**Background**

A toy and hobby brand sells through retail chains that review their range every year. Listings are lost over returns: broken arms, snapped blades and batteries that were connected wrongly. The brand wants a small folding camera quadcopter for beginners, flown indoors and in calm, dry weather outdoors. The maker moulds plastic toys and fits their electronics. Volume is 100,000 a year.

**Goals**

- Hovers for 18 minutes on one charge, at 3.7 V nominal and 21 W.
- Lifts at least 1.3 times its own weight at full throttle, at nominal voltage.
- Holds height and position by itself, indoors as well, without satellite signals.
- Sends a live 720p view to a phone. The user can set the view anywhere from straight ahead to straight down before take-off.
- Folds by hand, without tools, into a case pocket of 190 x 190 x 65 mm with its propellers on.
- The battery is swapped without tools, cannot be connected in reverse, and charges from USB Type-C within 5 hours.
- The owner can replace a propeller with a small cross-head screwdriver.

**Constraints**

- Take-off mass under 250 g, the limit of the lightest drone class.
- Survives 20 N upward on one foot in a hard landing.
- Survives 40 N from a hand, sideways at the end of an open arm.
- Survives a 20 N press on the power button.
- Moulds open in a straight line, because the toolroom doesn't build side-moving cores.
- Assembly is by hand, with small presses and power screwdrivers.

---

**What 21 W can lift**

Energy comes first. 21 W for 0.3 h is 6.3 Wh, or 1.7 Ah at 3.7 V, so I take one 1,800 mAh pouch cell. I hope for 170 g and put that in the specification, but my estimate by groups is 69 g for the body, 56 for the arms, 16 for the propellers, 52 for the battery and 2 for the camera: 195 g. I size the drive for 195 g, so each rotor carries 0.48 N.

The simplest drive is a small propeller straight on a brushed motor. At 65 mm diameter the ideal hover power is about 3.7 W a rotor; at 138 mm it is 1.7 W. I estimate that the large rotor needs 4.9 mN m at 5,600 rpm, which is 2.9 W at the shaft. The small one, equally good, would take about 6 W, or 24 W for four before any motor loss. It loses.

The large rotor needs gears, since an 8.5 x 20 coreless motor is rated at 1.1 mN m. With 13 to 77 teeth, ratio 5.92, and 92 % mesh efficiency, the rotor gets 1.1 x 5.92 x 0.92 = 6.0 mN m rated and 8.6 at the 3 A limit. Hover uses 82 % of the rating. The motor then turns at 33,000 rpm and needs 1.95 V plus 1.8 A x 0.25 ohm, so 2.4 V and 4.3 W. Four take 17 W, which leaves about 4 W for video, control and losses.

**Arms that pass each other**

Open, the discs span 325 mm, so fixed arms can't meet the pocket. Arms that fold downward would hang 62 mm below their pivots and make the packed height over 80 mm. I fold them flat instead, about vertical pivots, the front pair rearward and the rear pair forward, through 133°.

The pivots of one side stand 126 mm apart. With 48 mm arms the rotor axes pass 30 mm apart, and the 29 mm pods clear each other by 1 mm. Arms 0.5 mm longer would touch. The blades stow at 33° to the body, where the left and right tips are about 5 mm apart with 138 mm propellers. The user must turn the blades aside before folding.

**A hinge that doesn't clamp**

Each arm turns on a 7 mm journal moulded in one piece with the lower shell. A spigot on the upper shell seats in the journal's end, so the pivot screw draws the shells together and leaves the 10 mm arm 0.15 mm of axial play. A screw through the arm alone would either bind it or let it rattle.

The arm's cover ends in a springy tongue, 1.5 mm thick and 13.7 mm from root to ridge. Lifted 0.95 mm, it presses with about 7 N. On 50° flanks at 7.8 mm radius, with friction of 0.3, that gives 7 x 2.3 x 7.8 = 126 N mm. Rotor reaction toward folding is at most 8.6 N mm.

The 40 N hand load is the hard case. It makes 40 x 48 = 1,920 N mm, which the heel takes at about 7.4 mm from the pivot: 260 N. The journal sees that force 5 mm above its root, where a solid 7 mm section has a modulus of 33.7 mm³: about 39 MPa. ABS yields near 40. The upper spigot has 0.2 mm of play all round, so I can't count on its help. The arm's beam is easy: its two 1.5 x 10 mm walls carry about 100 N each, 7 MPa.

**The motor in the foot**

The motor hangs shaft up, 13.5 mm inboard of the rotor, in a hollow leg that is also the landing foot. The legs hold the belly 14.5 mm off the ground, and the camera clears it by 13 mm when it looks straight down.

One carrier of glass-filled PBT holds the motor and both rotor bushes, so the gear centres depend on one piece and not on how arm and cover meet. PBT also doesn't swell with moisture as nylon would. The wheel is acetal and the pinion nylon. Peak tooth force is 8.6 / 11.55 = 0.74 N, a few MPa at the root. The 2 mm shaft is headed steel, and its head passes the lift into the lower bush. The bushes span 10.6 mm over their outer faces; with 0.04 mm of play the blade tips can move about 0.26 mm. Each motor loses 1.8² x 0.25 = 0.8 W in its winding, so the propeller blows air through holes in the wheel, past the can and out of vents in the leg.

**Body, battery and eyes**

At this volume the whole airframe is moulded. Shells, arms, covers and battery are ABS, and the propellers are polypropylene, which bends where a stiffer plastic would snap. The shells part at 31.5 mm above ground. Where the mould halves shut on each other, at the arm gaps and the battery's mouth, edges lean 3°, so no side cores are needed. Arms come in two hands, because the heel and the slot for the leads are handed. Cover, carrier and pinion are symmetrical and serve all four corners. The main gear has two hands too, for its propeller's key.

A belly hatch would need a door and a loose plug, which is how batteries get reversed. The pack slides in at the tail instead. Its connector sits 4 mm off centre, so the pins meet a blank wall if the pack is upside down. Two moulded latches hold it, with tabs 10 mm past the tail. Its own board carries the USB socket and a 0.5 A charger.

The nose camera turns on two trunnions, each gripped by a rubber ring of 1 mm cord in a 0.82 mm gap. A tilt motor would add mass, and the view is only set before take-off. A second camera looks down for drift, and a barometer under foam gives height. The flight board sits in four silicone grommets to keep vibration from its inertial sensor.

Motors, cell, cameras, connectors, bushes, grommets, rubber rings and screws are bought. At 3 A a motor plus the electronics, the cell gives up to 12.8 A, within its 15 A plugs. Motor leads leave each arm through a slot 5.65 mm from the pivot axis. Folding moves them 13 mm along that arc, so they need slack.

**Assembly and repair**

Lenses, floor camera, battery plug, camera head and video board go into the lower shell, then the tray and the flight board with the power button on its switch. Each arm arrives complete, drops on its journal and plugs in. The upper shell closes over everything, and six body and four pivot screws hold it. Propellers follow, with one screw each under a push-on cap. The battery is assembled apart and slides in last. A broken arm comes out by the same steps in reverse.

**Check against the brief**

The model that follows still lacks the larger cell, pack and bay named under hover and the stronger journal named under the open arm, and I won't release it for tooling until it has them.

- Hover, 18 minutes: missed. 6.66 Wh / 21 W is 19 minutes to empty, but about 15 with a landing reserve. The cell must grow to at least 1.8 x 18 / 15, about 2.2 Ah, plus what its own added weight draws. That takes a larger pack and bay, and probably a charger above 0.5 A to stay within 5 hours.
- Lift, 1.3 times weight: to be tested. I estimate 1.5 at 3.7 V, and 4 x 0.8 / 1.91 = 1.7 on a full cell.
- Height and position hold: to be tested in flight.
- 720p view, ahead to straight down: the 90° of travel is met; the live link and the rings' grip are to be tested.
- Folding by hand and pocket: met. The detent yields to about 126 / 48 = 2.6 N at the pod, and the craft packs to about 171 x 168 x 58 mm with blades stowed, within 190 x 190 x 65; the larger pack must keep to that.
- Battery swap and polarity: met. Finger and thumb free the latches, and upside down the contacts lie 2 x 4 = 8 mm from the pins.
- Charge within 5 hours: to be tested. 1.8 Ah / 0.5 A is 3.6 hours, plus the taper at the end.
- Propeller change: to be tested. One cross-head screw holds it, but the cap over the screw must first be pulled off its bead by hand. On a key common to both hands, only their twist and raised marks would tell them apart, and a wrong one pushes its corner down and tips the craft over at take-off with the blades turning. So the two-flat key leaves out two opposite corners, mirrored from hand to hand. A wrong propeller stops on the key's end, 5.3 mm too high, where its 5 mm screw ends 1.8 mm short of the key. That costs a second main gear, white where the other is black, to match it to its arm in assembly.
- Under 250 g: met on paper, at 195 g. The larger cell adds about 38 x 0.4 / 1.8 = 8 g.
- 20 N on a foot: to be tested. 20 x 34.5 / 33.7 gives 20 MPa in the journal, half of yield, but its sharp root still has to be worked in.
- 40 N on an open arm: to be tested, and the weakest point, with the journal close to yield. The sharp root adds to that, so a thicker journal or a steel pin through the root must come first.
- 20 N on the button: to be tested, since the push ends in soft grommets. How far they give must be worked out; the tray may need a stop under the switch.
- Straight-opening moulds: not shown until each piece is checked for undercuts along its pull. Hand assembly: met, by 40 screws and parts pushed, pressed or glued in.

I also accept that nothing is sealed, for dry weather only. The tongue, always bent 0.45 mm, will lose some preload as ABS creeps. With none left it still holds 126 x 0.5 / 0.95 = 66 N mm, but no longer presses the arm on its stop. How much it keeps must be settled before release.

design.py (build123d, millimetres) builds the pieces and their assembly, and ends with product, the parts list, where each made piece names the folder of its shop programs. Its other words: bodies: what moves as one, the first standing still; joins: how the copies of a body hold; joints: a tree, each at 0 in the pose drawn; after: joints that move first; holds_by: the pair that keeps a setting, or hand, or load; stops: copies that meet at the end of a range; couples: gears, screws, belts and cables; followers: pushed along until they touch; cables: drawn only; order: each copy with the way it comes from, and how far; show: about six seconds of the product at work; comes_out: pulls right out; limbs: a latch, tab or flap that bends as part of its piece; yearly: how many are made in a year; spec: the ratings, loads, sizes and flows of such a product; drives: what moves each axis; balances: it walks, flies, swims or balances. Part 1 of 3:

FILE: design.py
"""Folding camera quadcopter: four geared brushed drives on folding arms, a hand-tilted camera, a slide-in battery.

The nose points to -y. Shell pieces are drawn where they stand. An arm's pieces are drawn about its pivot,
with x along the arm, +y the side toward which it folds, and z from the floor. Right is +x, as seen facing the nose.
"""

import functools
import math

from build123d import *


# ---- Moulding
WALL, SHELL, THIN = 1.2, 1.3, 1.0  # small pieces; the two body shells; legs, carriers and battery
RIB = 1.0
DRAFT = 1.5  # outer walls
CORE_DRAFT = 0.75  # bosses, ribs and bores
SHUT_OFF = 3  # edges of openings at which the core shuts on the cavity
CORNER_R, RIB_R, NOOK_R = 0.7, 0.4, 0.3  # inside corners between walls; roots of ribs and bosses; and where those stand close to a wall
SEAM = 31.5  # height at which the two shells meet

# ---- Axes
PIVOT_X, PIVOT_Y = 53, 63
ARM = 48  # pivot to rotor; the two pods of one side pass each other by 1 as they fold
SWEEP = 32  # open arm to the x axis
FOLD = 133  # open to folded
PROP_ANGLE = {"front right": 55.5, "front left": 116.5, "rear left": 60.5, "rear right": 129}  # blades at rest, to the x axis
CAMERA_Y, CAMERA_Z = -78.5, 26.7  # tilt axis
TILT = 90

# ---- Upper shell: right halves of outlines, nose first
HEAD_PLAN = ((17.3, -89.6), (31.3, -72.3), (32.4, -26), (26.2, -19.2))
CANOPY_PLAN = ((16.8, -89), (28.6, -74.4), (30.5, -24.2), (25.8, -19.6))
CANOPY_STEP, CANOPY_SEAM = 1, (28.2, 28.9, 0.25)  # its seam runs on down the corners of the nose: from x, to x, depth
TAIL_Y, TAIL_FACET = 59, 39.6  # above that height the tail leans forward
SPINE_PLAN = ((18.6, -30), (18.3, -15), (15.4, 24), (15.3, 45), (14.6, TAIL_Y))
TAIL_PLAN, TAIL_TOP = ((24.6, 33.5), (24.2, TAIL_Y)), 34
# y; crown z; spine's edge x, z; foot of its flank x, z; deck z at DECK_X
ROOF = ((-91, 39.7, 11.6, 39.4, 14.1, 39.2, 38.3, 37),
        (-82, 42.5, 12, 42.1, 14.3, 41.9, 40.5, 38.7),
        (-72, 45, 12.4, 44.5, 14.6, 44.2, 42.4, 40),
        (-50, 48.9, 13, 48.2, 16.4, 46.1, 44.5, 41.4),
        (-28, 50.8, 13, 50, 18.4, 45.4, 45, 42),
        (-6, 51, 12, 50.2, 18.5, 44.3, 44, 41.5),
        (16, 50.2, 10.8, 49.5, 17.1, 43.8, 43, 40.6),
        (38, 48.4, 9.8, 47.8, 14.8, 43.7, 42.6, 40.4),
        (60, 44.6, 8.6, 44.1, 11.9, 42, 40.8, 39))
DECK_X, SPINE_BLEND, CROWN = (25, 35), 1.6, max(section[1] for section in ROOF)
WAIST_Y = -30  # where the waist begins, inside the head
# z, and the outline there
WAIST = ((SEAM, ((25.7, WAIST_Y), (24.6, 33.5), (10, 33.5))), (40.2, ((25.5, WAIST_Y), (24.3, 33), (10, 33))),
         (43.8, ((19.5, WAIST_Y), (19.2, 29.5), (10, 24))), (44.9, ((12, WAIST_Y), (12, 22), (10, 20))))
CORNER_POSTS = ((23.9, 29.9), (23.7, -18.6), (29.7, -59.2))  # stiffen the corners between shoulders, waist and head
VALLEY_RIB = (13.4, 24, 31, 32.2)  # under the valley between waist and fin: from x, to x, from y, to y
FIN = ((37.6, ((10, 27), (21.5, 29.5), (43.8, 61.2), (38.8, 63.8), (10, 48.2))),
       (46, ((10, 34), (17.4, 34.6), (36.8, 60.6), (36.2, 61), (10, 47.4))))
FIN_RIDGE = ((14.8, 43.8, 43.3), (36, 58.8, 43.2))
FIN_EDGES = ((22, 36.6, 42), (14.6, 51.6, 42.3))  # a point of its front and of its rear facet
RAMP = ((39.2, ((29, -58.6), (35.2, -61.4), (36.2, -41.4), (29, -36.4))), (42, ((29, -58), (31, -59), (31.8, -39.4), (29, -37.2))))
GILL, GILL_DEPTH = ((27.2, -47.2), (27.2, -40.4), (19.6, -48.2), (17.6, -62.8), (18.9, -63), (20.8, -52.4)), 0.3

# ---- Lower shell
BELLY = 14.5
CHIN = ((SEAM, HEAD_PLAN), (SEAM - WALL, HEAD_PLAN), (23, ((15.5, -85.2), (30.2, -68), (31.6, -26.1), (25.8, -19.6))),
        (BELLY, ((12.5, -78), (25.5, -63), (27, -27), (23, -22))))
KEEL = ((SEAM, ((25.7, WAIST_Y), (24.2, TAIL_Y))), (18, ((24.2, WAIST_Y), (23.2, TAIL_Y - 0.3))),
        (BELLY, ((22, WAIST_Y), (21, TAIL_Y - 0.4))))
FLOOR = BELLY + SHELL
BODY_SCREWS = ((19, -71.5), (25.5, -33), (27.8, 49))  # right side
BODY_SEAT, SPIGOT, BODY_CLEAR = 29.5, 0.8, 2.1
SPIGOT_PLAY = (0.4, 0.2, 0.4)  # the middle pair locates the shells; the others leave room for their shrinkage
GUIDE_RIBS, SILL, SKID = (6.5, 22), 7, 1
VENT_W, VENT_PITCH = 1.4, 3.6
HEAD_VENTS, BAY_VENTS = (11, -45.5, 10, 3), (0, 17, 30, 5)  # x, y, length, count
LAMP_AT, LAMP_D = (13, -61), 5

# ---- Shoulders and folding hinges
CHEEK_R, CHEEK_EDGE, CHEEK_T = 9, 1.4, 1.4
CHEEK_TOP, CHEEK_BOTTOM = 39.6, 23
SHOULDER = {"front": (34, 3.5, 3.5), "rear": (52, 6, 2)}  # length; flare of the open and of the shut side
ARM_BOTTOM, ARM_TOP = 26, 36
HINGE_PLAY, RIM_PLAY = 0.15, 0.2  # on the journal and between its collars; between the arm and the cheeks' rims
COLLAR_Z = (ARM_BOTTOM - 0.1, ARM_TOP - 0.1 + HINGE_PLAY)
JOURNAL_D, JOURNAL_TOP, JOURNAL_DRAFT, COLLAR_D = 7, ARM_TOP - 0.1, 0.55, 9.2  # in one piece, on the lower cheek
PIVOT_SPIGOT_D, PIVOT_SPIGOT_Z, PIVOT_PLAY = 4.4, 33.5, 0.4  # the upper cheek's spigot seats in the journal's end
HEEL = 5.3  # the open stop, behind the pivot
PIVOT_SEAT, PIVOT_BORE = 37.3, 4.3
# A ridge on the cover's tongue rides on a track of the lower cheek, which has a notch for open and one for folded
DETENT_R, DETENT_L, DETENT_CREST, DETENT_FLANK, DETENT_LIFT, DETENT_PRELOAD = 7.8, 2, 0.5, 50, 0.5, 0.45
DETENT_LEAD = 0.3  # each notch runs on past the stop, so that the ridge holds the arm against it
TRACK_R, TRACK_Z = (6.6, 8.6), ARM_BOTTOM - RIM_PLAY
TONGUE_T, TONGUE_NOSE, TONGUE_TRAVEL = 1.5, 4.8, 4.6  # its travel in degrees

# ---- Arm and pod
ROOT_R, ARM_TAPER, ARM_EDGE, ARM_DRAFT = 8, 0.8, 1.3, 1
BEAM_WALL, POD_BLEND = 1.5, 5
POD_R, POD_TOP, WELL_R = 14.5, 39.4, 12.6
LOBE_R, LOBE_WELL_R, LOBE_BLEND = 6.2, 4.4, 3
LEDGE = ARM_TOP - WALL
VENT_R, VENT_SPAN = 8.6, (7, 41)  # two curved slots about the motor
KEY_SPAN, KEY_TOP = 38, 33  # the cover's key in the pod's wall
WIRE_SLOT_R, WIRE_SLOT_W, WIRE_SLOT_SPAN = 5.65, 1.8, 50  # passes a motor's plug with its leads in it
MARK_X, MARK = 22.5, (0.8, 2.6, 0.25)  # one bar or two, as the arm's propeller has one pip or two
ROOT_RIBS = (-55, -125, 180)
BEAM_SCREW = 23.5  # at the tongue's root
POD_SCREW_R, POD_SCREWS, POD_SEAT = 11.2, (55, -55), ARM_BOTTOM - WALL
EAR_TOP = ARM_BOTTOM + THIN  # the pod's screws clamp the carrier's ears between cover and arm
# z; the cup's offset toward the leg and its radius; the leg's radius; how far the cup's outer side leans
CUP = ((ARM_BOTTOM, 0, POD_R, 6.5, 0.1), (21, 1.2, 13.2, 6.3, 0.1), (16, 3.6, 11, 6, 0.25),
       (11, 6.8, 8.4, 5.6, 0.2), (6, 9, 6.6, 5.2, 0.1), (1, 10.6, 5.4, 4.7, 0))
CUP_RIBS, CUP_VENTS = (0, 115, -115), (1, 7.5, 2.8)  # vents: from x, to x, y, from the rotor's axis
PAD_D, PAD_H, PAD_STEM, PAD_NECK, PAD_BARB = 6.8, CUP[-1][0], 3, 2.8, 0.4

# ---- Drive
MODULE, PINION_TEETH, GEAR_TEETH, SHIFT, BACKLASH = 0.3, 13, 77, 0.25, 0.1
CENTRES = MODULE * (PINION_TEETH + GEAR_TEETH) / 2
RATIO = GEAR_TEETH / PINION_TEETH
MOTOR_X = ARM - CENTRES
MOTOR_D, MOTOR_L, MOTOR_SHAFT, MOTOR_REACH = 8.5, 20, 1, 5
MOTOR_FACE = LEDGE - THIN
MOTOR_FIT, BUSH_FIT = 0.06, 0.04  # interference in the carrier
SLEEVE_D, SLEEVE_L, SLEEVE_LAND, SLEEVE_WINDOW = 10.4, 8, 2, 50  # the windows in degrees
CARRIER_R, TOWER_D, TOWER_BOTTOM = POD_R - WALL - 0.25, 6.4, 25
CARRIER_WINDOWS = (7.8, 6.4, (100, 135))  # air for the motor: circle's radius, width, and the span of the two at the sides
BUSH_D, BUSH_L, BUSH_PROUD = 4, 3, 0.4
SHAFT_D, SHAFT_HEAD_D, SHAFT_HEAD_H, SHAFT_TOP = 2, 3.4, 1, 42.5
NECK_D, NECK_Z, KNURL = 1.75, 36.4, (37.5, 41.7)  # the knurled end is thinner, so that it passes through the bushes
END_PLAY = 0.15  # at either bush, once the gear's bore has bottomed on the shaft's end
SHAFT_SEAT = TOWER_BOTTOM - BUSH_PROUD - END_PLAY
PINION_Z, PINION_W = 35.7, 2.9
GEAR_Z, GEAR_W, GEAR_WEB, GEAR_RIM_R, GEAR_HOLES = 36.2, 2, 1, 10, (7.1, 3.4, 5)  # holes: circle's radius, size, count
GEAR_HUB_D, GEAR_FOOT = 5.8, LEDGE + BUSH_PROUD + END_PLAY
KEY_D, KEY_FLATS, KEY_Z = 5.6, 4.4, (44, 49.5)
KEY_STEP = (0.7, 1.5)  # beyond this x and y two opposite corners of the key are left out, so that either hand refuses the other's propeller

# ---- Propeller
PROP_R, PROP_TIP, BLADE_LAND = 69, 1.6, 0.7
# radius, chord seen from above, pitch angle, thickness, height
BLADE = ((2.5, 6.6, 25, 2.4, 49.8), (8, 10.8, 26, 2, 49.8), (15, 14.6, 25, 1.6, 49.9), (22, 16.4, 22.5, 1.4, 50.2),
         (29, 16.1, 19, 1.3, 50.5), (49, 13.4, 12.5, 1.1, 51.3), (70, 10.6, 10, 0.95, 52))
CAMBER, TAPER_FROM = 0.045, 4  # from that section on, the edges run straight
HUB_D, HUB_BOTTOM, HUB_TOP = 8.6, 44.2, 53
PROP_SEAT, SPIGOT_D, SPIGOT_TOP, BEAD = 51, 6.6, 55, 0.06  # the bead holds the cap and strips off both moulds
GATE_RELIEF = (2.2, 0.55)  # width and depth of a groove that clears the stub of the gear's gate, either way round
CAP_D, CAP_H = 9.4, 5.1
PIP_D, PIP_H = 1.4, 0.5  # under the blades

# ---- Screws, thread-forming and so self-locking: thread, length, head diameter and height, flange
SCREW, LONG_SCREW, PIVOT_SCREW, FLANGE_SCREW = (1.7, 5, 3.2, 1.4), (1.7, 6, 3.2, 1.4), (2, 10, 3.8, 1.65), (1.7, 4.5, 3.2, 1.4, 5)
PILOT, PILOT_DEPTH, CLEAR, HEAD_BORE, BOSS_D = 1.35, 4.8, 1.9, 3.7, 3.8
CUP_D = HEAD_BORE + 2.2

# ---- Camera
DRUM_R, DRUM_W, BARREL_D, BARREL_L = 6.5, 12, 9.5, 13.6
TRUNNION_D, TRUNNION_L, RING_CORD, RING_GAP = 4, 2.6, 1, 0.82
SADDLE_X = DRUM_W / 2 + RING_GAP
LENS_D, LENS_FRONT, HOLDER, HOLDER_X, STRIP_W = 7, 12.4, 8, (-1.2, 2.6), 9.5
FLOW_Y, FLOW_H, FLOW_LENS_D = -53, 4.5, 6  # the floor camera

# ---- Battery
CELL, CELL_BOARD = (34, 60, 10.5), 3  # the protection board stands on its front end
CELL_Y = 12.5
PACK_X, PACK_FRONT, PACK_WAIST, PACK_END = 18.7, -29, 45, 67
PACK_BOTTOM, PACK_RIM = 16.2, 28.8
PACK_FLOOR, PACK_TOP = PACK_BOTTOM + THIN, PACK_RIM + THIN
GRIP_X = (15.7, 14.4)  # the grip stops the latches' travel
TAB_BOTTOM, TAB_KNEE, TAB_END, TAB_TIP, TAB_T, TAB_RIBS, BARB = 19.6, 63.3, 69, 22, 1.6, (61.5, 64.5, 67.5), 1
BAY_PLAY, NOSE_PLAY, LEAD_IN = 0.2, 0.1, 1  # in the mouth; between the ribs that centre the nose; chamfer of nose and sill
BAY_X = PACK_X + BAY_PLAY
CATCH_Y = TAIL_Y - SHELL - 0.55
CONTACT, CONTACT_KEY = (5.2, 7, 10.2), 1.5  # body of either half of the battery connector, and the chamfers at its minus end
CONTACT_X, CONTACT_Z = -4, 23.6  # off centre, so that a pack upside down meets no contact
PIN_PITCH, PIN_D, PIN_L, PIN_SLOT, PIN_LEAD_IN = 5, 2, 8.5, 3.2, 0.5
SOCKET_Y = PACK_FRONT + THIN + 0.4
PLUG_Y = PACK_FRONT - SHELL - 0.3
LID_SCREWS, LID_REST = ((13.5, -23), (9, 50)), 25.4  # the rear pair also clamps the charge board
CHARGE_SIZE, CHARGE_Y, CHARGE_LINK, CHARGE_LAMP = (24, 19), 56.1, (0, 48.2), (8.5, 60)
USB, USB_MOUTH = (8.94, 6.8, 3.16), (8.34, 6.2, 2.56)  # USB Type-C receptacle, outside and inside
USB_Y = PACK_END - 0.2
CELL_SOCKET, CELL_PLUG = (5, 4.3, 3), (4, 5, 2.2)

# ---- Tray and boards
TRAY_Z, TRAY_X = 30.2, 18.8
TRAY_TOP, TRAY_NOSE = TRAY_Z + WALL, PLUG_Y - CONTACT[1] - 1
TRAY_SCREWS = ((21, -12), (21, 41))  # the rear pair takes the push on the power button
BOARD_T, GROMMET_D, GROMMET_LIP, PEG_D = 1, 6.2, 1.5, 3.4
CHARGE_Z = LID_REST - BOARD_T
FLIGHT_Z, FLIGHT_SIZE, FLIGHT_Y = 34.2, (34, 68), 13.5
FLIGHT_SCREWS, FLIGHT_HOLE, BOARD_HOLE = ((13.3, -16.8), (13.3, 43.8)), 4.6, 2
FLIGHT_TOP = FLIGHT_Z + BOARD_T
PEG_Z = (FLIGHT_Z - GROMMET_LIP, FLIGHT_TOP + GROMMET_LIP)
MOTOR_SOCKET_X, MOTOR_SOCKET_Y = 16, {"front": 3, "rear": 22}  # their mouths face outward
MOTOR_SOCKET, MOTOR_PLUG, MOTOR_PITCH = (4.2, 4.5, 1.55), (3.2, 4.2, 1.2), 1.2
LINK_SOCKET, LINK_PLUG = (6, 4.3, 3), (5, 5, 2.2)
SUPPLY_SOCKET, SUPPLY_PLUG = (10, 9, 5.2), (8.4, 12.4, 3.8)
SUPPLY_Y, FLIGHT_LINK = FLIGHT_Y - FLIGHT_SIZE[1] / 2, (MOTOR_SOCKET_X, -9.3)  # their mouths
BAROMETER_AT, FOAM = (-9, 35), (7, 7, 4)
AERIAL_AT = (13.5, 38.8)
BUTTON_Y, BUTTON_SIZE, BUTTON_GUIDE, BUTTON_PROUD = 43, (2.6, 9.6), 44.6, 0.7
BUTTON_FLANGE = BUTTON_GUIDE - 0.6
SWITCH_H, SWITCH_HEAD, SWITCH_TRAVEL = 7.3, (2.4, 3), 0.25  # the square head's width and height
VIDEO_Z, VIDEO_SIZE, VIDEO_Y = 23, (44, 24), -56
VIDEO_SCREWS = (18.5, -56)
VIDEO_LINK = (14, -45)
STRIP_SOCKETS = {"nose": (0, -68), "floor": (-14.5, -44.9)}  # their mouths
WIFI_AT = (0, -52.3)


# ---- Outlines and plain bodies

def tan(degrees):
    return math.tan(math.radians(degrees))


def polar(radius, degrees, x=0.0):
    return (x + radius * math.cos(math.radians(degrees)), radius * math.sin(math.radians(degrees)))


def both(*points):
    """Points of the right side with their mirror images."""
    return [(side * x, y) for x, y in points for side in (1, -1)]


def whole(half):
    """A right half, nose first, closed into an outline."""
    return [*half, *((-x, y) for x, y in reversed(half))]


def rectangle(x0, x1, y0, y1):
    return [(x0, y0), (x1, y0), (x1, y1), (x0, y1)]


def outline(points, z, inset=0.0):
    """A counter-clockwise polygon at height z, each side moved inward by inset."""
    corners = [Vector(*p, z) for p in points]
    normals = [Vector(0, 0, 1).cross((b - a).normalized()) for a, b in zip(corners, corners[1:] + corners[:1])]
    return Wire.make_polygon([c + (m + n) * (inset / (1 + m.dot(n))) for c, m, n in zip(corners, normals[-1:] + normals, normals)])


def skin(wires):
    return Solid.make_loft(wires, ruled=True)


def block(points, z0, z1, draft=CORE_DRAFT, inset=0.0):
    """A prism with this outline at z0 that narrows toward z1; a negative draft widens it."""
    return skin([outline(points, z0, inset), outline(points, z1, inset + abs(z1 - z0) * tan(draft))])


def post(d, z0, z1, draft=CORE_DRAFT):
    """A round post of diameter d at z0 that narrows toward z1; a negative draft widens it."""
    base = Plane((0, 0, z0), x_dir=(1, 0, 0), z_dir=(0, 0, 1 if z1 > z0 else -1))
    if not draft:
        return Solid.make_cylinder(d / 2, abs(z1 - z0), base)
    return Solid.make_cone(d / 2, d / 2 - abs(z1 - z0) * tan(draft), abs(z1 - z0), base)


def pilot(z0, z1, d=PILOT):
    """The cored hole for a thread-forming screw, with its mouth at z0."""
    return post(d + 0.08, z0, z1)


def ridges(body, where, least=20, way=1):
    """The edges, picked by their middles, at which a body breaks outward by so many degrees or more; on a room, they are the piece's inside corners.

    With way -1, its valleys."""
    first, found = {}, []
    for face in body.faces():
        for edge in face.edges():
            if first.setdefault(edge, face) is not face and where(middle := edge @ 0.5):
                here, there = face.normal_at(middle), first[edge].normal_at(middle)
                if here.get_angle(there) > least and here.cross(there).dot(edge % 0.5) * way > 0:
                    found.append(edge)
    return found


def stand(room, features, rim, radius=RIB_R, where=lambda middle: True):
    """Takes ribs and bosses out of a room that is open at the height rim, and rounds their roots: all, or those picked by their middles."""
    skins = [(feature.bounding_box(), feature.shell()) for feature in features]
    on_feature = lambda point: any(all(a - 0.01 < v < b + 0.01 for a, v, b in zip(box.min, point, box.max)) and shell.distance_to(point) < 0.001 for box, shell in skins)
    add(features, mode=Mode.SUBTRACT)
    fillet(ridges(room.part, lambda middle: abs(middle.Z - rim) > 0.01 and where(middle) and on_feature(middle)), radius)


def at_points(shape, *points):
    return [Pos(*point) * shape for point in points]


def paired(*shapes):
    """Shapes of the right side with their mirror images."""
    return [*shapes, *(shape.mirror(Plane.YZ) for shape in shapes)]


def paddle(radius, end, flare_left, flare_right, z, heel=0.0):
    """A round end about the origin and two tangent sides that run to x = end. heel squares the right side off."""
    way = math.copysign(1, end)
    a, b = (Vector(-way * radius * math.sin(math.radians(f)), side * radius * math.cos(math.radians(f)), z)
            for f, side in ((flare_left, 1), (flare_right, -1)))
    c, d = Vector(end, a.Y + abs(end - a.X) * tan(flare_left), z), Vector(end, b.Y - abs(end - b.X) * tan(flare_right), z)
    corners = [b, d, c, a]
    if heel:
        corners[:1] = [Vector(-heel, -math.sqrt(radius**2 - heel**2), z), Vector(-heel, b.Y + heel * tan(flare_right), z)]
    lines = [Edge.make_line(p, q) for p, q in zip(corners, corners[1:])]
    return Wire([*lines, Edge.make_three_point_arc(a, (-way * radius, 0, z), corners[0])])


def hinge_place(end):
    """The right hinge at this end; the left one is its mirror image."""
    return Location((PIVOT_X, -PIVOT_Y, 0), (0, 0, -SWEEP)) if end == "front" else Location((PIVOT_X, PIVOT_Y, 0), (0, 0, SWEEP))


def at_hinges(shape, ends=("front", "rear")):
    """Copies of a shape, drawn in an arm's frame, at the right and left hinges."""
    right = [(shape if end == "front" else shape.mirror(Plane.XZ)).moved(hinge_place(end)) for end in ends]
    return [*right, *(copy.mirror(Plane.YZ) for copy in right)]


def shoulders(levels):
    """The four shoulders through levels of (z, inset)."""
    return [copy for end, (length, *flares) in SHOULDER.items()
            for copy in at_hinges(skin([paddle(CHEEK_R - inset, -length, *flares, z) for z, inset in levels]), [end])]


def arm_gap(z, toward):
    """The room in which an arm swings, from the seam side to the cheek at z. Its ends are the two stops."""
    side = FOLD - ARM_TAPER  # the side of the folded arm that faces the body
    edge = lambda y: ((y * math.cos(math.radians(side)) - ROOT_R) / math.sin(math.radians(side)), y)
    knee = (ROOT_R - HEEL * math.sin(math.radians(side))) / math.cos(math.radians(side))
    return block([(-HEEL, -12), (12, -12), (12, 14), edge(14), (-HEEL, knee)], z, SEAM + toward, -SHUT_OFF)


def stop_rib(z):
    """Thickens the end of a shoulder's shut wall, where the arm's heel lands."""
    return block(rectangle(-HEEL - 1.7, -HEEL + 1, -CHEEK_R - 0.5, -6.8), SEAM, z, -CORE_DRAFT)


def waist_webs(z):
    """Carry the waist's walls on inside the head, as far as its rear screws."""
    (x, y), end = BODY_SCREWS[1], HEAD_PLAN[-1][1]
    return paired(block(rectangle(x - SHELL - 0.1, x - 0.1, y, end), SEAM, z, -0.6))


# ---- Upper shell

@functools.cache
def roof(inset):
    """The spine with its flanks and the deck of the head, from nose to tail."""
    sections = []
    for y, crown, x1, z1, x2, z2, z3, z4 in ROOF:
        at = lambda side, x, z: Vector(side * x, y, z - 1.08 * inset)
        x1, x2 = x1 - 0.45 * inset, x2 - 0.45 * inset
        brow = lambda side: at(side, x1 - SPINE_BLEND, crown - (crown - z1) * (1 - SPINE_BLEND / x1)**2)
        edges = [Edge.make_three_point_arc(brow(-1), at(1, 0, crown), brow(1))]
        for side in (1, -1):
            corner, foot, brim, base = at(side, x1, z1), at(side, x2, z2), at(side, DECK_X[1], z4), Vector(side * DECK_X[1], y, SEAM - 2)
            flank = corner + (foot - corner).normalized() * SPINE_BLEND
            edges += [Edge.make_three_point_arc(brow(side), (brow(side) + 2 * corner + flank) / 4, flank), Edge.make_line(flank, foot),
                      Edge.make_three_point_arc(foot, at(side, DECK_X[0], z3), brim), Edge.make_line(brim, base)]
        sections.append(Wire([*edges, Edge.make_line(base, (DECK_X[1], y, SEAM - 2))]))
    return Solid.make_loft(sections)


def fin(inset, radius=0.0):
    """The faceted fairing on the right rear shoulder."""
    with BuildPart() as fairing:
        add(skin([outline(points, z, inset) for z, points in FIN] if not inset else
                 [outline(FIN[0][1], FIN[0][0], inset * 1.3), outline([(10, 34), (17, 35), (32, 56.4), (31.4, 57.2), (10, 46.4)], FIN[1][0], inset * 0.2)]))
        a, b = map(Vector, FIN_RIDGE)
        for point, way in zip(FIN_EDGES, (-1, 1)):
            split(bisect_by=Plane(a, z_dir=(b - a).cross(Vector(point) - a) * way).offset(-inset), keep=Keep.BOTTOM)
        if radius:
            fillet(ridges(fairing.part, lambda middle: middle.Z > FIN[0][0] + 0.01 and middle.X > 11), radius)
    return fairing.part


def under_roof(plan, inset, step=0.0, radius=0.0):
    """What stands on an outline of the seam, up to so far under the roof."""
    with BuildPart() as body:
        add(block(whole(plan), SEAM, CROWN + 2, DRAFT, inset))
        add(roof(inset + step), mode=Mode.INTERSECT)
        if radius:
            fillet(ridges(body.part, lambda middle: middle.Z > SEAM + 1), radius)
    return body.part


@functools.cache
def upper_hull(inset, radius=0.0):
    """The upper shell as one filled body; with an inset, the room inside it, and with a radius, rounded in the corners of head and fins."""
    cheek = inset * CHEEK_T / SHELL
    with BuildPart() as hull:
        add(under_roof(SPINE_PLAN, inset))
        split(bisect_by=Plane((0, TAIL_Y - 0.1, TAIL_FACET), z_dir=(0, 1, 0.75)).offset(-inset), keep=Keep.BOTTOM)
        add([under_roof(CANOPY_PLAN, inset, radius=radius), under_roof(HEAD_PLAN, inset, CANOPY_STEP, radius)])
        add(skin([outline(whole(plan), z - sink * inset, pull * inset) for (z, plan), sink, pull in zip(WAIST, (0, 0.55, 0.95, 1), (1, 1, 0.45, 0.2))]))
        add(block(whole(TAIL_PLAN), SEAM, TAIL_TOP - inset, DRAFT, inset))
        add(shoulders(((SEAM, inset), (CHEEK_TOP - CHEEK_EDGE - 0.4 * cheek, inset + 0.15), (CHEEK_TOP - cheek, CHEEK_EDGE + 0.6 * inset))))
        add(paired(fin(inset, radius)))
        if not inset:
            ramp = skin([outline(points, z) for z, points in RAMP])
            add([ramp, ramp.mirror(Plane.YZ)])
    return hull.part


def button_outline(grow, z):
    with BuildSketch(Plane.XY.offset(z)) as slot:
        with Locations((0, BUTTON_Y)):
            SlotOverall(BUTTON_SIZE[1] + 2 * grow, BUTTON_SIZE[0] + 2 * grow, rotation=90)
    return slot.sketch


def upper_wells():
    """What is sunk into the upper shell from above: the pivot screws' wells and the button's slot."""
    with BuildPart() as wells:
        with Locations(*both((PIVOT_X, PIVOT_Y), (PIVOT_X, -PIVOT_Y))):
            add(post(PIVOT_BORE, PIVOT_SEAT, CHEEK_TOP + 1, -DRAFT))
        extrude(button_outline(0.3, BUTTON_GUIDE + 6), amount=-6.5, taper=1)
    return wells.part


def canopy_seams():
    """A groove down each corner of the nose."""
    x0, x1, depth = CANOPY_SEAM
    strip = block(rectangle(x0, x1, CANOPY_PLAN[0][1], CANOPY_PLAN[1][1]), SEAM, CROWN, -DRAFT) - block(whole(HEAD_PLAN), SEAM, CROWN, DRAFT, depth)
    return [strip, strip.mirror(Plane.YZ)]


def make_upper_shell():
    pivots = both((PIVOT_X, PIVOT_Y), (PIVOT_X, -PIVOT_Y))
    with BuildPart() as room:
        add(upper_hull(SHELL, CORNER_R))
        fillet(ridges(room.part, lambda middle: middle.Y > TAIL_Y - 5 and abs(middle.X) < TAIL_PLAN[1][0] and SEAM + 0.01 < middle.Z < TAIL_FACET - 2, 70), CORNER_R)
        front_boss, middle_boss, rear_boss = at_points(post(BOSS_D, SEAM - 1, 50, -CORE_DRAFT), *BODY_SCREWS)
        keeper = block(rectangle(SADDLE_X, SADDLE_X + SHELL, CAMERA_Y - 1.7, CAMERA_Y + 1.7), CAMERA_Z + TRUNNION_D / 2 + 0.15, 43, -0.6)  # over a trunnion of the camera
        guide = extrude(button_outline(0.3 + SHELL, BUTTON_GUIDE), amount=5, mode=Mode.PRIVATE)  # of the button
        stand(room, [*paired(front_boss, keeper), guide, *at_hinges(stop_rib(CHEEK_TOP))], SEAM)
        posts = at_points(post(BOSS_D - 0.4, SEAM, CROWN, -CORE_DRAFT), *CORNER_POSTS)
        stand(room, [*paired(middle_boss, *posts), *waist_webs(CROWN)], SEAM, NOOK_R, lambda middle: middle.Z < ARM_TOP or abs(middle.Y - BODY_SCREWS[1][1]) < 3)
        add(paired(rear_boss, block(rectangle(*VALLEY_RIB), CHEEK_TOP - CHEEK_T + 0.2, CROWN, -CORE_DRAFT)), mode=Mode.SUBTRACT)
    with BuildPart() as shell:
        add(upper_hull(0))
        fillet(ridges(shell.part, lambda middle: middle.Y > TAIL_Y - 9 and middle.Z < TAIL_TOP + 3, 70, -1), CORNER_R)  # roots of the rear shoulders
        fillet(ridges(shell.part, lambda middle: middle.Y < 0 and middle.Z < ARM_TOP, 70, -1), RIB_R)  # where the front shoulders and the waist meet the head
        add(room.part, mode=Mode.SUBTRACT)
        add(at_hinges(arm_gap(ARM_TOP + RIM_PLAY, -1)), mode=Mode.SUBTRACT)
        with Locations(*pivots):
            add([post(COLLAR_D - 0.2, COLLAR_Z[1], CHEEK_TOP - CHEEK_T / 2, -CORE_DRAFT), post(PIVOT_SPIGOT_D, COLLAR_Z[1], PIVOT_SPIGOT_Z, 0)])
            add(post(PIVOT_SCREW[0] + PIVOT_PLAY, PIVOT_SPIGOT_Z, CHEEK_TOP, -0.55), mode=Mode.SUBTRACT)
        add([upper_wells(), *canopy_seams()], mode=Mode.SUBTRACT)
        rims = shell.edges().filter_by(GeomType.CIRCLE).filter_by_position(Axis.Z, PIVOT_SPIGOT_Z - 0.01, PIVOT_SPIGOT_Z + 0.01)
        chamfer(rims.filter_by(lambda e: e.radius > PIVOT_SCREW[0]), 0.3)
        extrude(button_outline(0.7, BUTTON_GUIDE), amount=0.5, taper=45, mode=Mode.SUBTRACT)  # leads the button in
        with Locations(*both(*BODY_SCREWS)):  # spigots that locate the two shells
            add(post(BOSS_D, SEAM + 0.5, SEAM - SPIGOT, 0))
            add(pilot(SEAM - SPIGOT, SEAM + 7), mode=Mode.SUBTRACT)
        add(paired(keeper.split(Plane.XY.offset(SEAM), Keep.BOTTOM)))
        gills = [block(points, 41, 50, 0) for points in (GILL, [(-x, y) for x, y in reversed(GILL)])]
        add([gill - roof(GILL_DEPTH) for gill in gills], mode=Mode.SUBTRACT)
    return shell.part


# ---- Lower shell

@functools.cache
def lower_hull(inset):
    """The lower shell as one filled body; with an inset, the room inside it."""
    cheek = inset * CHEEK_T / SHELL
    with BuildPart() as hull:
        for levels, rises, pulls in ((CHIN, (0, 0.3, 0.3, 1), (1, 1.05, 1.1, 0.55)), (KEEL, (0, 0.3, 1), (1, 1, 0.95))):
            add(skin([outline(whole(plan), z + rise * inset, pull * inset) for (z, plan), rise, pull in zip(levels, rises, pulls)]))
        add(shoulders(((SEAM, inset), (CHEEK_BOTTOM + 1 + 0.5 * cheek, inset + 0.15), (CHEEK_BOTTOM + cheek, 1 + 0.6 * inset))))
    return hull.part


def detent_vee(crest, top, length, lead=0.0, deeper=0.0):
    """The detent's ridge, or a notch for it, on the x axis and with its crest down. lead moves the -y flank out; deeper runs the flanks on."""
    half = lambda z: DETENT_CREST / 2 + (z - crest) / tan(DETENT_FLANK)
    with BuildPart() as vee:
        with BuildSketch(Plane.YZ.offset(DETENT_R)):
            bottom = crest - deeper
            Polygon((-half(bottom) - lead, bottom), (half(bottom), bottom), (half(top), top), (-half(top) - lead, top), align=None)
        extrude(amount=length / 2, both=True)
    return vee.part


def detent_notches():
    """Open and folded."""
    notch = detent_vee(TRACK_Z - DETENT_LIFT, TRACK_Z + 0.1, DETENT_L + 1, DETENT_LEAD, 0.15)
    return notch + notch.mirror(Plane.XZ).rotate(Axis.Z, FOLD)


def detent_track():
    with BuildPart() as track:
        with BuildSketch(Plane.XZ.rotated((0, 0, -15))):
            Polygon(*rectangle(*TRACK_R, CHEEK_BOTTOM + CHEEK_T - 0.2, TRACK_Z), align=None)
        revolve(axis=Axis.Z, revolution_arc=FOLD + 30)
    return track.part


def battery_mouth():
    """With a chamfer on its sill. A shallow rebate leans its outer edges, and leaves the inner ones upright for the latches."""
    sill, top = PACK_BOTTOM - 0.05, SEAM + 1
    mouth = lambda y, z, grow=0.0: outline(rectangle(-BAY_X - grow, BAY_X + grow, y, TAIL_Y + 1 + grow), z)
    with BuildPart() as opening:
        add(block(rectangle(-BAY_X, BAY_X, TAIL_Y - 2, TAIL_Y), sill, top, -CORE_DRAFT))
        add(skin([mouth(TAIL_Y - 0.4 - LEAD_IN, sill), mouth(TAIL_Y - 0.2, sill - 0.8 * LEAD_IN, -0.05)]))
        add(skin([mouth(TAIL_Y - 0.4, sill, 0.1), mouth(TAIL_Y - 0.6, top, 0.1 + (top - sill) * tan(SHUT_OFF))]))
    return opening.part


def lower_openings():
    """What opens the lower shell's rim: the arms' gaps, the battery's mouth and the camera's slot."""
    return [*at_hinges(arm_gap(TRACK_Z, 1)), *at_hinges(detent_notches()), battery_mouth(),
            block(rectangle(-SADDLE_X, SADDLE_X, CAMERA_Y - 14, CAMERA_Y + BARREL_D / 2 + 0.14), CAMERA_Z, BELLY - 1, 0.55),
            block(rectangle(-SADDLE_X, SADDLE_X, CAMERA_Y - 14, CAMERA_Y + BARREL_D / 2 + 0.14), CAMERA_Z, SEAM + 1, -0.55)]


def lower_wells():
    """What is sunk into the lower shell from below: the body screws' wells and the journals' cores."""
    with BuildPart() as wells:
        with Locations(*both(*BODY_SCREWS)):
            add(post(HEAD_BORE, BODY_SEAT, BELLY - 1, -0.6))
        with Locations(*both((PIVOT_X, PIVOT_Y), (PIVOT_X, -PIVOT_Y))):
            add(post(JOURNAL_D - 2 * CHEEK_T, ARM_BOTTOM - 0.8, CHEEK_BOTTOM - 1, -DRAFT))
    return wells.part


def contact_pocket(y0, y1):
    """Takes one half of the battery connector only with its chamfered end down."""
    half, bottom = CONTACT[0] / 2 + 0.1, CONTACT_Z - CONTACT[2] / 2 - 0.05
    levels = ((half - CONTACT_KEY, bottom), (half, bottom + CONTACT_KEY), (half, SEAM))
    return skin([outline(rectangle(CONTACT_X - x, CONTACT_X + x, y0, y1), z, (bottom - z) * tan(0.55)) for x, z in levels])


def contact_house(y0, y1, floor, wall, top=CONTACT_Z + CONTACT[2] / 2):
    """The walls round that pocket."""
    half = CONTACT[0] / 2 + 0.1
    return block(rectangle(CONTACT_X - half, CONTACT_X + half, y0, y1), top, floor, -0.55, -wall)


def contact_slot(y0, y1, top):
    """Lets the pins and the leads through the pocket's walls."""
    return block(rectangle(CONTACT_X - PIN_SLOT / 2, CONTACT_X + PIN_SLOT / 2, y0, y1), CONTACT_Z - (PIN_PITCH + PIN_SLOT) / 2 + 0.2, top, -SHUT_OFF)


def make_lower_shell():
    pivots = both((PIVOT_X, PIVOT_Y), (PIVOT_X, -PIVOT_Y))
    x, y, thick, pocket = PACK_X - 0.1 + NOSE_PLAY, TRAY_SCREWS[0][1], SHELL + 0.2, HOLDER / 2 + 0.1
    across = lambda x0, x1, y, top: block(rectangle(x0, x1, y - SHELL / 2, y + SHELL / 2), top, BELLY, -0.6)
    centring = block([(x, PACK_FRONT + 3), (x + thick, PACK_FRONT + 3), (x + thick, y - 6.5), (x + thick + 0.9, y), (x + 0.9, y), (x, y - 6.5)], BELLY, CONTACT_Z - 2, 0.55)
    saddle_wall = block(rectangle(SADDLE_X - 0.35, SADDLE_X + SHELL + 0.1, CAMERA_Y - 14, CAMERA_Y + 7), SEAM, BELLY, -0.6)  # carries the camera
    guides = [across(BAY_X + 0.3, 26, y, SEAM) for y in GUIDE_RIBS]  # beside the battery; they also brace the waist against a hand's grip
    webs = [across(x, 27, y, TRAY_Z) for x, y in TRAY_SCREWS]  # from the tray's bosses to the wall
    video_boss = Pos(*VIDEO_SCREWS) * post(BOSS_D, VIDEO_Z, BELLY, -CORE_DRAFT)
    rest = block(rectangle(-2, 2, -WALL / 2, WALL / 2), VIDEO_Z, BELLY, -CORE_DRAFT)  # under the video board's edges
    rests = at_points(rest, *((0, VIDEO_Y + side * (VIDEO_SIZE[1] / 2 - 1)) for side in (1, -1)))
    square = rectangle(-pocket, pocket, FLOW_Y - pocket, FLOW_Y + pocket)  # takes the floor camera
    ends = PLUG_Y - CONTACT[1] - 0.1, PLUG_Y + 0.1  # of the battery plug's pocket
    with BuildPart() as room:
        add(lower_hull(SHELL))
        fillet(ridges(room.part, lambda middle: middle.Z < FLOOR + 0.01 or middle.Y > TAIL_Y - 3 and abs(middle.X) < TAIL_PLAN[1][0] and middle.Z < SEAM - 1), CORNER_R)
        stand(room, [*paired(saddle_wall, video_boss), *rests, block(square, BELLY, FLOOR + 2, 0, -SHELL), contact_house(*ends, BELLY, SHELL)], SEAM)
        stand(room, [*at_points(post(CUP_D, SEAM, BELLY, -0.6), *both(*BODY_SCREWS)), *at_hinges(stop_rib(CHEEK_BOTTOM))], SEAM)
        stand(room, paired(*guides, *webs, *at_points(post(BOSS_D, TRAY_Z, BELLY, -0.6), *TRAY_SCREWS)), SEAM)
        sill = block(rectangle(-KEEL[0][1][1][0], KEEL[0][1][1][0], TAIL_Y - SILL, TAIL_Y), PACK_BOTTOM - 0.05, BELLY, 0)  # of the battery's mouth
        rail = block(rectangle(12 - RIB / 2, 12 + RIB / 2, PACK_FRONT, TAIL_Y), PACK_BOTTOM - 0.05, BELLY, 0)  # under the battery
        add([sill, *paired(rail), *waist_webs(BELLY)], mode=Mode.SUBTRACT)
        add(paired(centring), mode=Mode.SUBTRACT)  # lead the battery's nose onto the pins
        add([block(square, FLOOR, FLOOR + 2, 0), contact_pocket(*ends), contact_slot(PLUG_Y - 10, PACK_FRONT, SEAM)])
    with BuildPart() as shell:
        add(lower_hull(0))
        add(room.part, mode=Mode.SUBTRACT)
        add(at_hinges(detent_track()))
        add(block(rectangle(-KEEL[2][1][1][0], KEEL[2][1][1][0], TAIL_Y - SILL, TAIL_Y - 0.5), BELLY, BELLY - SKID, 30))  # ties the mouth's corners
        add(lower_openings(), mode=Mode.SUBTRACT)
        with Locations(*pivots):
            add(post(COLLAR_D, COLLAR_Z[0], CHEEK_BOTTOM + 0.5, 0))
            add(post(JOURNAL_D, COLLAR_Z[0], JOURNAL_TOP, JOURNAL_DRAFT))
            add(post(PIVOT_SPIGOT_D + PIVOT_PLAY, PIVOT_SPIGOT_Z, JOURNAL_TOP, 0), mode=Mode.SUBTRACT)
            add(pilot(PIVOT_SPIGOT_Z, PIVOT_SEAT - PIVOT_SCREW[1] - 0.7, 0.8 * PIVOT_SCREW[0]), mode=Mode.SUBTRACT)
        chamfer(shell.edges().filter_by(GeomType.CIRCLE).group_by(Axis.Z)[-1].filter_by(lambda e: e.radius > 3), 0.3)  # lead-in for the arms
        (x0, y0), (x1, y1), _ = WAIST[0][1]
        with Locations(*both(*[(x0 + (x1 - x0) * (y - y0) / (y1 - y0) - SHELL - 1.65, y) for y in GUIDE_RIBS])):  # lugs behind the upper shell's rim
            add(block(rectangle(-1.5, 1.5, -0.6, 0.6), SEAM, SEAM + 1.4, 3))
        add(lower_wells(), mode=Mode.SUBTRACT)
        for point, play in zip(BODY_SCREWS, SPIGOT_PLAY):
            with Locations(*both(point)):
                add([post(BOSS_D + play, SEAM - SPIGOT, SEAM + 1, 0), post(BODY_CLEAR, BODY_SEAT - 1, SEAM, 0)], mode=Mode.SUBTRACT)
        for points, z in ((both(*TRAY_SCREWS), TRAY_Z), (both(VIDEO_SCREWS), VIDEO_Z)):
            with Locations(*points):
                add(pilot(z, z - PILOT_DEPTH), mode=Mode.SUBTRACT)
        with BuildSketch(Plane.YZ):  # saddles
            with Locations((CAMERA_Y, CAMERA_Z)):
                radius = TRUNNION_D / 2 + 0.1
                Circle(radius)
                Polygon((-radius, 0), (radius, 0), (radius + 0.2, 6), (-radius - 0.2, 6), align=None)
        extrude(amount=SADDLE_X + 2, both=True, mode=Mode.SUBTRACT)
        with BuildSketch(Plane.XY.offset(BELLY)):  # vents and windows
            for x, y, long, count in (HEAD_VENTS, (-HEAD_VENTS[0], *HEAD_VENTS[1:]), BAY_VENTS):
                with Locations((x, y)), GridLocations(VENT_PITCH, 0, count, 1):
                    SlotOverall(long, VENT_W, rotation=90)
            with Locations((0, FLOW_Y)):
                Circle(FLOW_LENS_D / 2 + 0.2)
            with Locations(*both(LAMP_AT)):
                Circle(LAMP_D / 2 + 0.05)
        extrude(amount=SHELL + 0.2, mode=Mode.SUBTRACT)
    return shell.part


# ---- Arm

def beam(levels, heel=True):
    """The arm's beam from root to pod, through levels of (z, inset)."""
    return skin([paddle(ROOT_R - inset, ARM - 4, -ARM_TAPER, -ARM_TAPER, z, heel and HEEL - inset) for z, inset in levels])


def sector(span, radius):
    return [(ARM + 3, 0), polar(radius, -span, ARM), (ARM + radius, 0), polar(radius, span, ARM)]


def pod_screws(x=ARM):
    """Where the cup is screwed to the pod, with x pointing outward."""
    return [Location((*polar(POD_SCREW_R, a, x), 0), (0, 0, a)) for a in POD_SCREWS]


def cover_screws():
    """The seats of the cover's three screws."""
    return [Pos(BEAM_SCREW, 0, ARM_BOTTOM), *(place * Pos(0, 0, POD_SEAT) for place in pod_screws())]


@functools.cache
def arm_room():
    """All that is hollowed out of the arm from below."""
    bore = JOURNAL_D + HINGE_PLAY
    with BuildPart() as room:
        add(beam(((ARM_BOTTOM, BEAM_WALL), (LEDGE - 0.8, BEAM_WALL + 0.13), (LEDGE, BEAM_WALL + 0.7)), heel=False))
        add(post(2 * ROOT_R - 0.1, ARM_BOTTOM, ARM_TOP, -0.55), mode=Mode.SUBTRACT)  # the root's ring runs on inside the beam
        add(skin([Wire.make_circle(ROOT_R - inset, Plane.XY.offset(z)) for z, inset in ((ARM_BOTTOM, WALL), (LEDGE - 0.6, WALL + 0.13), (LEDGE, WALL + 0.3))]))
        add(block(rectangle(5.5, 9, -TONGUE_NOSE / 2 - 0.6, TONGUE_NOSE / 2 + 0.6), ARM_BOTTOM, LEDGE - 1, ARM_DRAFT))  # way for the leads and the tongue
        add(post(COLLAR_D, ARM_BOTTOM, ARM_TOP, -0.55), mode=Mode.SUBTRACT)
        with Locations(*[Rotation(0, 0, a) for a in ROOT_RIBS]):  # tie the heel and the ring to the hub
            add(block(rectangle(bore / 2, ROOT_R - 0.6, -0.55, 0.55), ARM_BOTTOM, ARM_TOP, -0.55), mode=Mode.SUBTRACT)
        add(post(bore, ARM_BOTTOM, ARM_TOP, JOURNAL_DRAFT))
        add(Solid.make_cone(bore / 2 + 0.25, bore / 2 - 0.25, 0.5, Plane.XY.offset(ARM_BOTTOM)))  # lead-in
        with Locations((ARM, 0)):
            add(post(2 * (POD_R - WALL), ARM_BOTTOM, LEDGE, ARM_DRAFT))
        with Locations(*pod_screws()):
            add(block(rectangle(0, POD_R - POD_SCREW_R - 0.8, -1.4, 1.4), EAR_TOP, ARM_TOP, -CORE_DRAFT), mode=Mode.SUBTRACT)
        for side, z in ((-1, ARM_BOTTOM + TONGUE_T + 0.5), (1, LEDGE - 2.4)):  # brace the tongue's boss; the leads pass under the short one
            add(block(rectangle(BEAM_SCREW - RIB / 2, BEAM_SCREW + RIB / 2, *sorted((0, side * ROOT_R))), z, ARM_TOP, -0.55), mode=Mode.SUBTRACT)
        for place, face in zip(cover_screws(), (ARM_BOTTOM + TONGUE_T, EAR_TOP, EAR_TOP)):
            with Locations((place.position.X, place.position.Y)):
                add(post(BOSS_D, face, ARM_TOP, -CORE_DRAFT), mode=Mode.SUBTRACT)
                add(pilot(face, face + PILOT_DEPTH + 0.8))
        add(block(sector(KEY_SPAN, 20), ARM_BOTTOM, KEY_TOP, SHUT_OFF))
    return room.part


def pod_outline(radius):
    """The pod's rim with the motor's lobe, blended into each other."""
    pod, lobe, near, far = Vector(ARM, 0), Vector(MOTOR_X, 0), LOBE_R + LOBE_BLEND, radius + LOBE_BLEND
    x = (CENTRES**2 + near**2 - far**2) / (2 * CENTRES)
    blends = [lobe + Vector(x, side * math.sqrt(near**2 - x**2)) for side in (1, -1)]
    on_pod, on_lobe = ([centre + (blend - centre).normalized() * r for blend in blends] for centre, r in ((pod, radius), (lobe, LOBE_R)))
    edges = [Edge.make_three_point_arc(on_pod[1], (ARM + radius, 0), on_pod[0]), Edge.make_three_point_arc(on_lobe[0], (MOTOR_X - LOBE_R, 0), on_lobe[1])]
    edges += [Edge.make_three_point_arc(a, blend + (a + b - 2 * blend).normalized() * LOBE_BLEND, b) for a, b, blend in zip(on_pod, on_lobe, blends)]
    return Face(Wire(edges))


def make_arm(marks=1):
    """Front right and rear left."""
    brim = ARM_TOP - ARM_EDGE
    with BuildPart() as arm:
        with BuildSketch(Plane.XY.offset(brim)):
            add(pod_outline(POD_R - (brim - ARM_BOTTOM) * tan(ARM_DRAFT)))
        extrude(amount=POD_TOP - brim, taper=ARM_DRAFT)
        fillet(arm.faces().sort_by(Axis.Z)[-1].edges(), 0.6)
        with Locations((ARM, 0)):
            add(post(2 * POD_R, ARM_BOTTOM, brim, ARM_DRAFT))
        add(beam(((ARM_BOTTOM, 0), (brim, 0.13), (ARM_TOP, ARM_EDGE))))
        with BuildSketch(Plane.XY.offset(ARM_BOTTOM)) as blend:  # from the beam into the pod
            with Locations((ARM, 0)):
                Circle(POD_R - 0.2)
                Rectangle(ARM / 2, 2 * (ROOT_R - ARM * tan(ARM_TAPER)), align=(Align.MAX, Align.CENTER))
            fillet(blend.vertices().filter_by_position(Axis.X, ARM - POD_R, ARM - 1), POD_BLEND)
        extrude(amount=brim - ARM_BOTTOM, taper=ARM_DRAFT)
        for x, radius in ((ARM, WELL_R), (MOTOR_X, LOBE_WELL_R)):
            with Locations((x, 0)):
                add(post(2 * radius, LEDGE - 0.5, POD_TOP, -ARM_DRAFT), mode=Mode.SUBTRACT)
        add(arm_room(), mode=Mode.SUBTRACT)
        with BuildSketch(Plane.XY.offset(ARM_TOP)):
            for side in (1, -1):
                SlotArc(Edge.make_three_point_arc(*(polar(VENT_R, 180 + side * a, MOTOR_X) for a in (VENT_SPAN[0] + 4, sum(VENT_SPAN) / 2, VENT_SPAN[1] - 4))), 1.2)
            SlotArc(Edge.make_three_point_arc(*(polar(WIRE_SLOT_R, 180 - (FOLD + side * WIRE_SLOT_SPAN) / 2) for side in (1, 0, -1))), WIRE_SLOT_W)
        extrude(amount=-WALL - 0.6, mode=Mode.SUBTRACT)
        with Locations((MARK_X, 0, ARM_TOP)), GridLocations(2.4 * MARK[0], 0, marks, 1):
            Box(*MARK, align=(Align.CENTER, Align.CENTER, Align.MIN))
    return arm.part


def make_mirrored_arm():
    """Front left and rear right."""
    with BuildPart() as arm:
        add(mirror(make_arm(marks=2), about=Plane.XZ, mode=Mode.PRIVATE))
    return arm.part


def keyhole(z, offset, cup, leg):
    """The outline of the pod's cup together with the leg."""
    apart = CENTRES - offset
    x = (apart**2 + leg**2 - cup**2) / (2 * apart)
    a, b = (Vector(MOTOR_X + x, side * math.sqrt(leg**2 - x**2), z) for side in (1, -1))
    return Wire([Edge.make_three_point_arc(a, (MOTOR_X - leg, 0, z), b), Edge.make_three_point_arc(b, (ARM - offset + cup, 0, z), a)])


@functools.cache
def cup(inset):
    """The pod's cup and leg as one filled body; with an inset, the room inside it."""
    return Solid.make_loft([keyhole(z + inset * (z == PAD_H), offset + lean * inset, radius - inset * (1 + lean), leg - inset)
                            for z, offset, radius, leg, lean in CUP])


def cover_vents():
    """Two in the leg and two under the cup: the air that the propeller drives into the pod passes the motor and leaves by them."""
    x0, x1, y = CUP_VENTS
    vent = block(rectangle(3.45, 7, -0.6, 0.6), 5.5, 0, -SHUT_OFF)
    return [*(vent.rotate(Axis.Z, 180 + side * 27).moved(Location((MOTOR_X, 0, 0))) for side in (1, -1)),
            *(block(rectangle(ARM + x0, ARM + x1, side * y - 0.7, side * y + 0.7), CUP[1][0], CUP[4][0], -SHUT_OFF) for side in (1, -1))]


def cover_wells():
    """What is sunk into the cup from below for its screws' heads. They open outward."""
    niche = post(HEAD_BORE, POD_SEAT, 12, -ARM_DRAFT) + block(rectangle(0, 5, -HEAD_BORE / 2, HEAD_BORE / 2), POD_SEAT, 12, -ARM_DRAFT)
    return [place * niche for place in pod_screws()]

def make_arm_cover():
    at_pod, at_motor = Pos(ARM, 0, 0), Pos(MOTOR_X, 0, 0)
    rib = lambda x0, x1, z, draft: block(rectangle(x0, x1, -RIB / 2, RIB / 2), ARM_BOTTOM, z, draft)
    with BuildPart() as room:
        add(cup(THIN))
        fillet(room.faces().sort_by(Axis.Z)[0].edges(), THIN / 2)
        boss = skin([paddle(CUP_D / 2 + (ARM_BOTTOM - z) * tan(ARM_DRAFT), 5, 0, 0, z) for z in (ARM_BOTTOM, 12)])
        stand(room, [*(place * boss for place in pod_screws()), *(at_pod * Rot(0, 0, a) * rib(11.4, POD_R, 10, -0.55) for a in CUP_RIBS)], ARM_BOTTOM)
        backing = block(rectangle(2.3, 7, -RIB / 2, RIB / 2), MOTOR_FACE - MOTOR_L - 0.1, PAD_H, -0.55)  # keeps the motor in its sleeve
        stand(room, [at_motor * post(PAD_STEM + 2 * RIB, PAD_H + PAD_NECK, PAD_H, 0), *(at_motor * Rot(0, 0, a) * backing for a in (90, -90))], ARM_BOTTOM, NOOK_R)
    with BuildPart() as key:  # closes the notch in the pod's wall
        with Locations((ARM, 0)):
            add(post(2 * POD_R - 0.1, ARM_BOTTOM, KEY_TOP - 0.35, ARM_DRAFT))
            add(post(2 * (POD_R - WALL) + 0.1, ARM_BOTTOM, KEY_TOP, -0.55), mode=Mode.SUBTRACT)
        add(block(sector(KEY_SPAN, 20), ARM_BOTTOM, KEY_TOP, SHUT_OFF, inset=0.3), mode=Mode.INTERSECT)
    with BuildPart() as plate:  # lies inside the beam; from its screw to the root it is the detent's tongue
        add(beam(((ARM_BOTTOM, BEAM_WALL + 0.4), (ARM_BOTTOM + TONGUE_T, BEAM_WALL + 0.45)), heel=False))
        split(bisect_by=Plane.YZ.offset(MOTOR_X - 2.5), keep=Keep.BOTTOM)
        add(post(2 * ROOT_R + 1.2, ARM_BOTTOM, ARM_TOP, 0), mode=Mode.SUBTRACT)
        with Locations((MOTOR_X, 0)):
            add(post(2 * (CUP[0][3] - THIN + 0.1), ARM_BOTTOM, ARM_TOP, 0), mode=Mode.SUBTRACT)
        add(block(rectangle(DETENT_R - DETENT_L / 2, ROOT_R + 1, -TONGUE_NOSE / 2, TONGUE_NOSE / 2), ARM_BOTTOM, ARM_BOTTOM + TONGUE_T, 0))
        add(detent_vee(TRACK_Z - DETENT_LIFT - DETENT_PRELOAD, ARM_BOTTOM, DETENT_L))  # drawn free: in a notch the tongue is bent by the preload
    pegs = [at_pod * Rot(0, 0, a) * rib(11.4, POD_R - WALL - 0.15, ARM_BOTTOM + 2, 0.55) for a in CUP_RIBS]  # locate the cover in the pod
    tie = at_pod * rib(12, POD_R - 0.7, KEY_TOP - 0.35, 0.55)  # from the outer one to the key
    with BuildPart() as cover:
        add(cup(0))
        fillet(cover.faces().sort_by(Axis.Z)[0].edges(), THIN)
        add(room.part, mode=Mode.SUBTRACT)
        add([key.part, plate.part, *pegs, tie])
        add([*cover_vents(), *cover_wells()], mode=Mode.SUBTRACT)
        with Locations(*cover_screws()):
            add(post(CLEAR, 0, TONGUE_T, 0), mode=Mode.SUBTRACT)
        with Locations((MOTOR_X, 0)):
            add(post(PAD_STEM, 0, PAD_H + PAD_NECK, 0), mode=Mode.SUBTRACT)
    return cover.part


def make_foot_pad():
    with BuildPart() as pad:
        with BuildSketch(Plane.XZ):
            stem, neck = PAD_STEM / 2, PAD_H + PAD_NECK + 0.1  # the barb pops out above the leg's boss
            Polygon((0, 0), (PAD_D / 2, 0), (PAD_D / 2, PAD_H), (stem, PAD_H), (stem, neck), (stem + PAD_BARB, neck), (stem + PAD_BARB, neck + 0.3),
                    (stem - 0.5, neck + 1.8), (0, neck + 1.8), align=None)
        revolve(axis=Axis.Z)
        fillet(pad.edges().sort_by(Axis.Z)[0], 0.5)
    return pad.part


# ---- Drive: drawn about the rotor's axis, the motor toward -x

def motor_seat():
    """Takes an 8.5 x 20 motor in a straight land and on four ribs; between them the bore has draft. Two windows bare the can to the air and pass its leads."""
    mouth, land = MOTOR_FACE - SLEEVE_L, MOTOR_FACE - SLEEVE_LAND
    with BuildPart() as seat:
        add(post(MOTOR_D + 0.05, land, mouth, -0.6))
        with PolarLocations(MOTOR_D / 2, 4, 45):
            add(block(rectangle(-0.5, 0.5, -0.4, 0.4), MOTOR_FACE, mouth + 1, 0), mode=Mode.SUBTRACT)
        add(post(MOTOR_D - MOTOR_FIT, MOTOR_FACE, mouth, 0))
        window = block([(0, 1), *(polar(SLEEVE_D, 90 + side * SLEEVE_WINDOW / 2) for side in (-1, 1))], land - 0.5, mouth, -CORE_DRAFT)
        add([window, window.mirror(Plane.XZ)])
    return seat.part


def stirrup_ends():
    """The cone to which the stirrups are cut off."""
    return post(2 * CARRIER_R, MOTOR_FACE, ARM_BOTTOM, SHUT_OFF)


def stirrups(width, z0, z1, draft):
    """Round the pod's two bosses, and open outward."""
    with BuildPart() as pair:
        with Locations(*pod_screws(0)):
            add([post(width, z0, z1, draft), block(rectangle(0, 3, -width / 2, width / 2), z0, z1, draft)])
    return pair.part


def stirrup_pockets():
    return stirrups(BOSS_D + 0.3, EAR_TOP, LEDGE, -CORE_DRAFT)


def make_carrier():
    circle, window, span = CARRIER_WINDOWS
    with BuildPart() as carrier:
        with BuildSketch(Plane.XY.offset(MOTOR_FACE)):
            Circle(CARRIER_R)
            with Locations((-CENTRES, 0)):
                Circle(SLEEVE_D / 2)
            with Locations((circle, 0)):
                Circle(window / 2, mode=Mode.SUBTRACT)
            for side in (1, -1):
                SlotArc(Edge.make_three_point_arc(*(polar(circle, side * a) for a in (span[0], sum(span) / 2, span[1]))), window, mode=Mode.SUBTRACT)
        extrude(amount=THIN)
        add(post(TOWER_D, MOTOR_FACE, TOWER_BOTTOM))
        add(block(rectangle(-CENTRES + MOTOR_D / 2, -2, -THIN / 2 - 0.05, THIN / 2 + 0.05), MOTOR_FACE, EAR_TOP + 1, 0.55))
        add(stirrups(BOSS_D + 0.4 + 2 * THIN, MOTOR_FACE, ARM_BOTTOM, 0.55) & stirrup_ends())
        with Locations(*[Rotation(0, 0, a) for a in POD_SCREWS]):  # tie the stirrups to the tower
            add(block(rectangle(2, POD_SCREW_R, -THIN / 2 - 0.05, THIN / 2 + 0.05), MOTOR_FACE, EAR_TOP + 1, 0.55))
        add(stirrup_pockets(), mode=Mode.SUBTRACT)
        with Locations(*pod_screws(0)):
            add(post(CLEAR, ARM_BOTTOM, EAR_TOP, 0), mode=Mode.SUBTRACT)
        with Locations((-CENTRES, 0)):
            add(post(SLEEVE_D, MOTOR_FACE, MOTOR_FACE - SLEEVE_L, 0.55))
            add(post(2 * LOBE_WELL_R - 0.2, LEDGE, LEDGE + 0.7, 0))  # clocks it in the pod's lobe
            add(motor_seat(), mode=Mode.SUBTRACT)
            add(post(5.6, MOTOR_FACE, LEDGE + 1, 0), mode=Mode.SUBTRACT)
        for face, way in ((LEDGE, -1), (TOWER_BOTTOM, 1)):
            add(post(BUSH_D - BUSH_FIT, face, face + way * (BUSH_L - BUSH_PROUD), 0), mode=Mode.SUBTRACT)
        add(post(SHAFT_D + 1, TOWER_BOTTOM, LEDGE, 0.55), mode=Mode.SUBTRACT)
        mouths = carrier.edges().filter_by(GeomType.CIRCLE)
        chamfer([e for e in mouths if abs(2 * e.radius - BUSH_D) < 0.1 and not TOWER_BOTTOM + 1 < e.center().Z < LEDGE - 1], 0.3)
    return carrier.part


def involute(teeth, shift, backlash=0.0):
    """A spur gear's outline, pressure angle 20 degrees, deep-rooted for moulded centres, with a tooth on the x axis."""
    pitch, pressure = MODULE * teeth / 2, math.radians(20)
    base, root, tip = pitch * math.cos(pressure), pitch + MODULE * (shift - 1.4), pitch + MODULE * (shift + 1)
    thick = MODULE * (math.pi / 2 + 2 * shift * math.tan(pressure)) - backlash
    rolled = lambda angle: math.tan(angle) - angle
    half = lambda r: math.degrees(thick / (2 * pitch) + rolled(pressure) - rolled(math.acos(min(base / r, 1))))
    start = max(base, root)
    radii = (start, 0.6 * start + 0.4 * tip, tip)
    edges = []
    for k in range(teeth):
        at = lambda r, side, tooth=k: polar(r, tooth * 360 / teeth + side * half(r))
        edges += [Edge.make_three_point_arc(*(at(r, -1) for r in radii)), Edge.make_line(at(tip, -1), at(tip, 1)),
                  Edge.make_three_point_arc(*(at(r, 1) for r in reversed(radii))), Edge.make_line(at(root, 1), at(root, -1, k + 1))]
        if root < base:
            edges += [Edge.make_line(at(root, side), at(start, side)) for side in (1, -1)]
    return Face(Wire(edges))


def make_pinion():
    with BuildPart() as pinion:
        with BuildSketch(Plane.XY.offset(PINION_Z)):
            add(involute(PINION_TEETH, SHIFT))
            Circle(MOTOR_SHAFT / 2 - 0.01, mode=Mode.SUBTRACT)  # the motor's knurl bites into it
        extrude(amount=PINION_W)
    return pinion.part
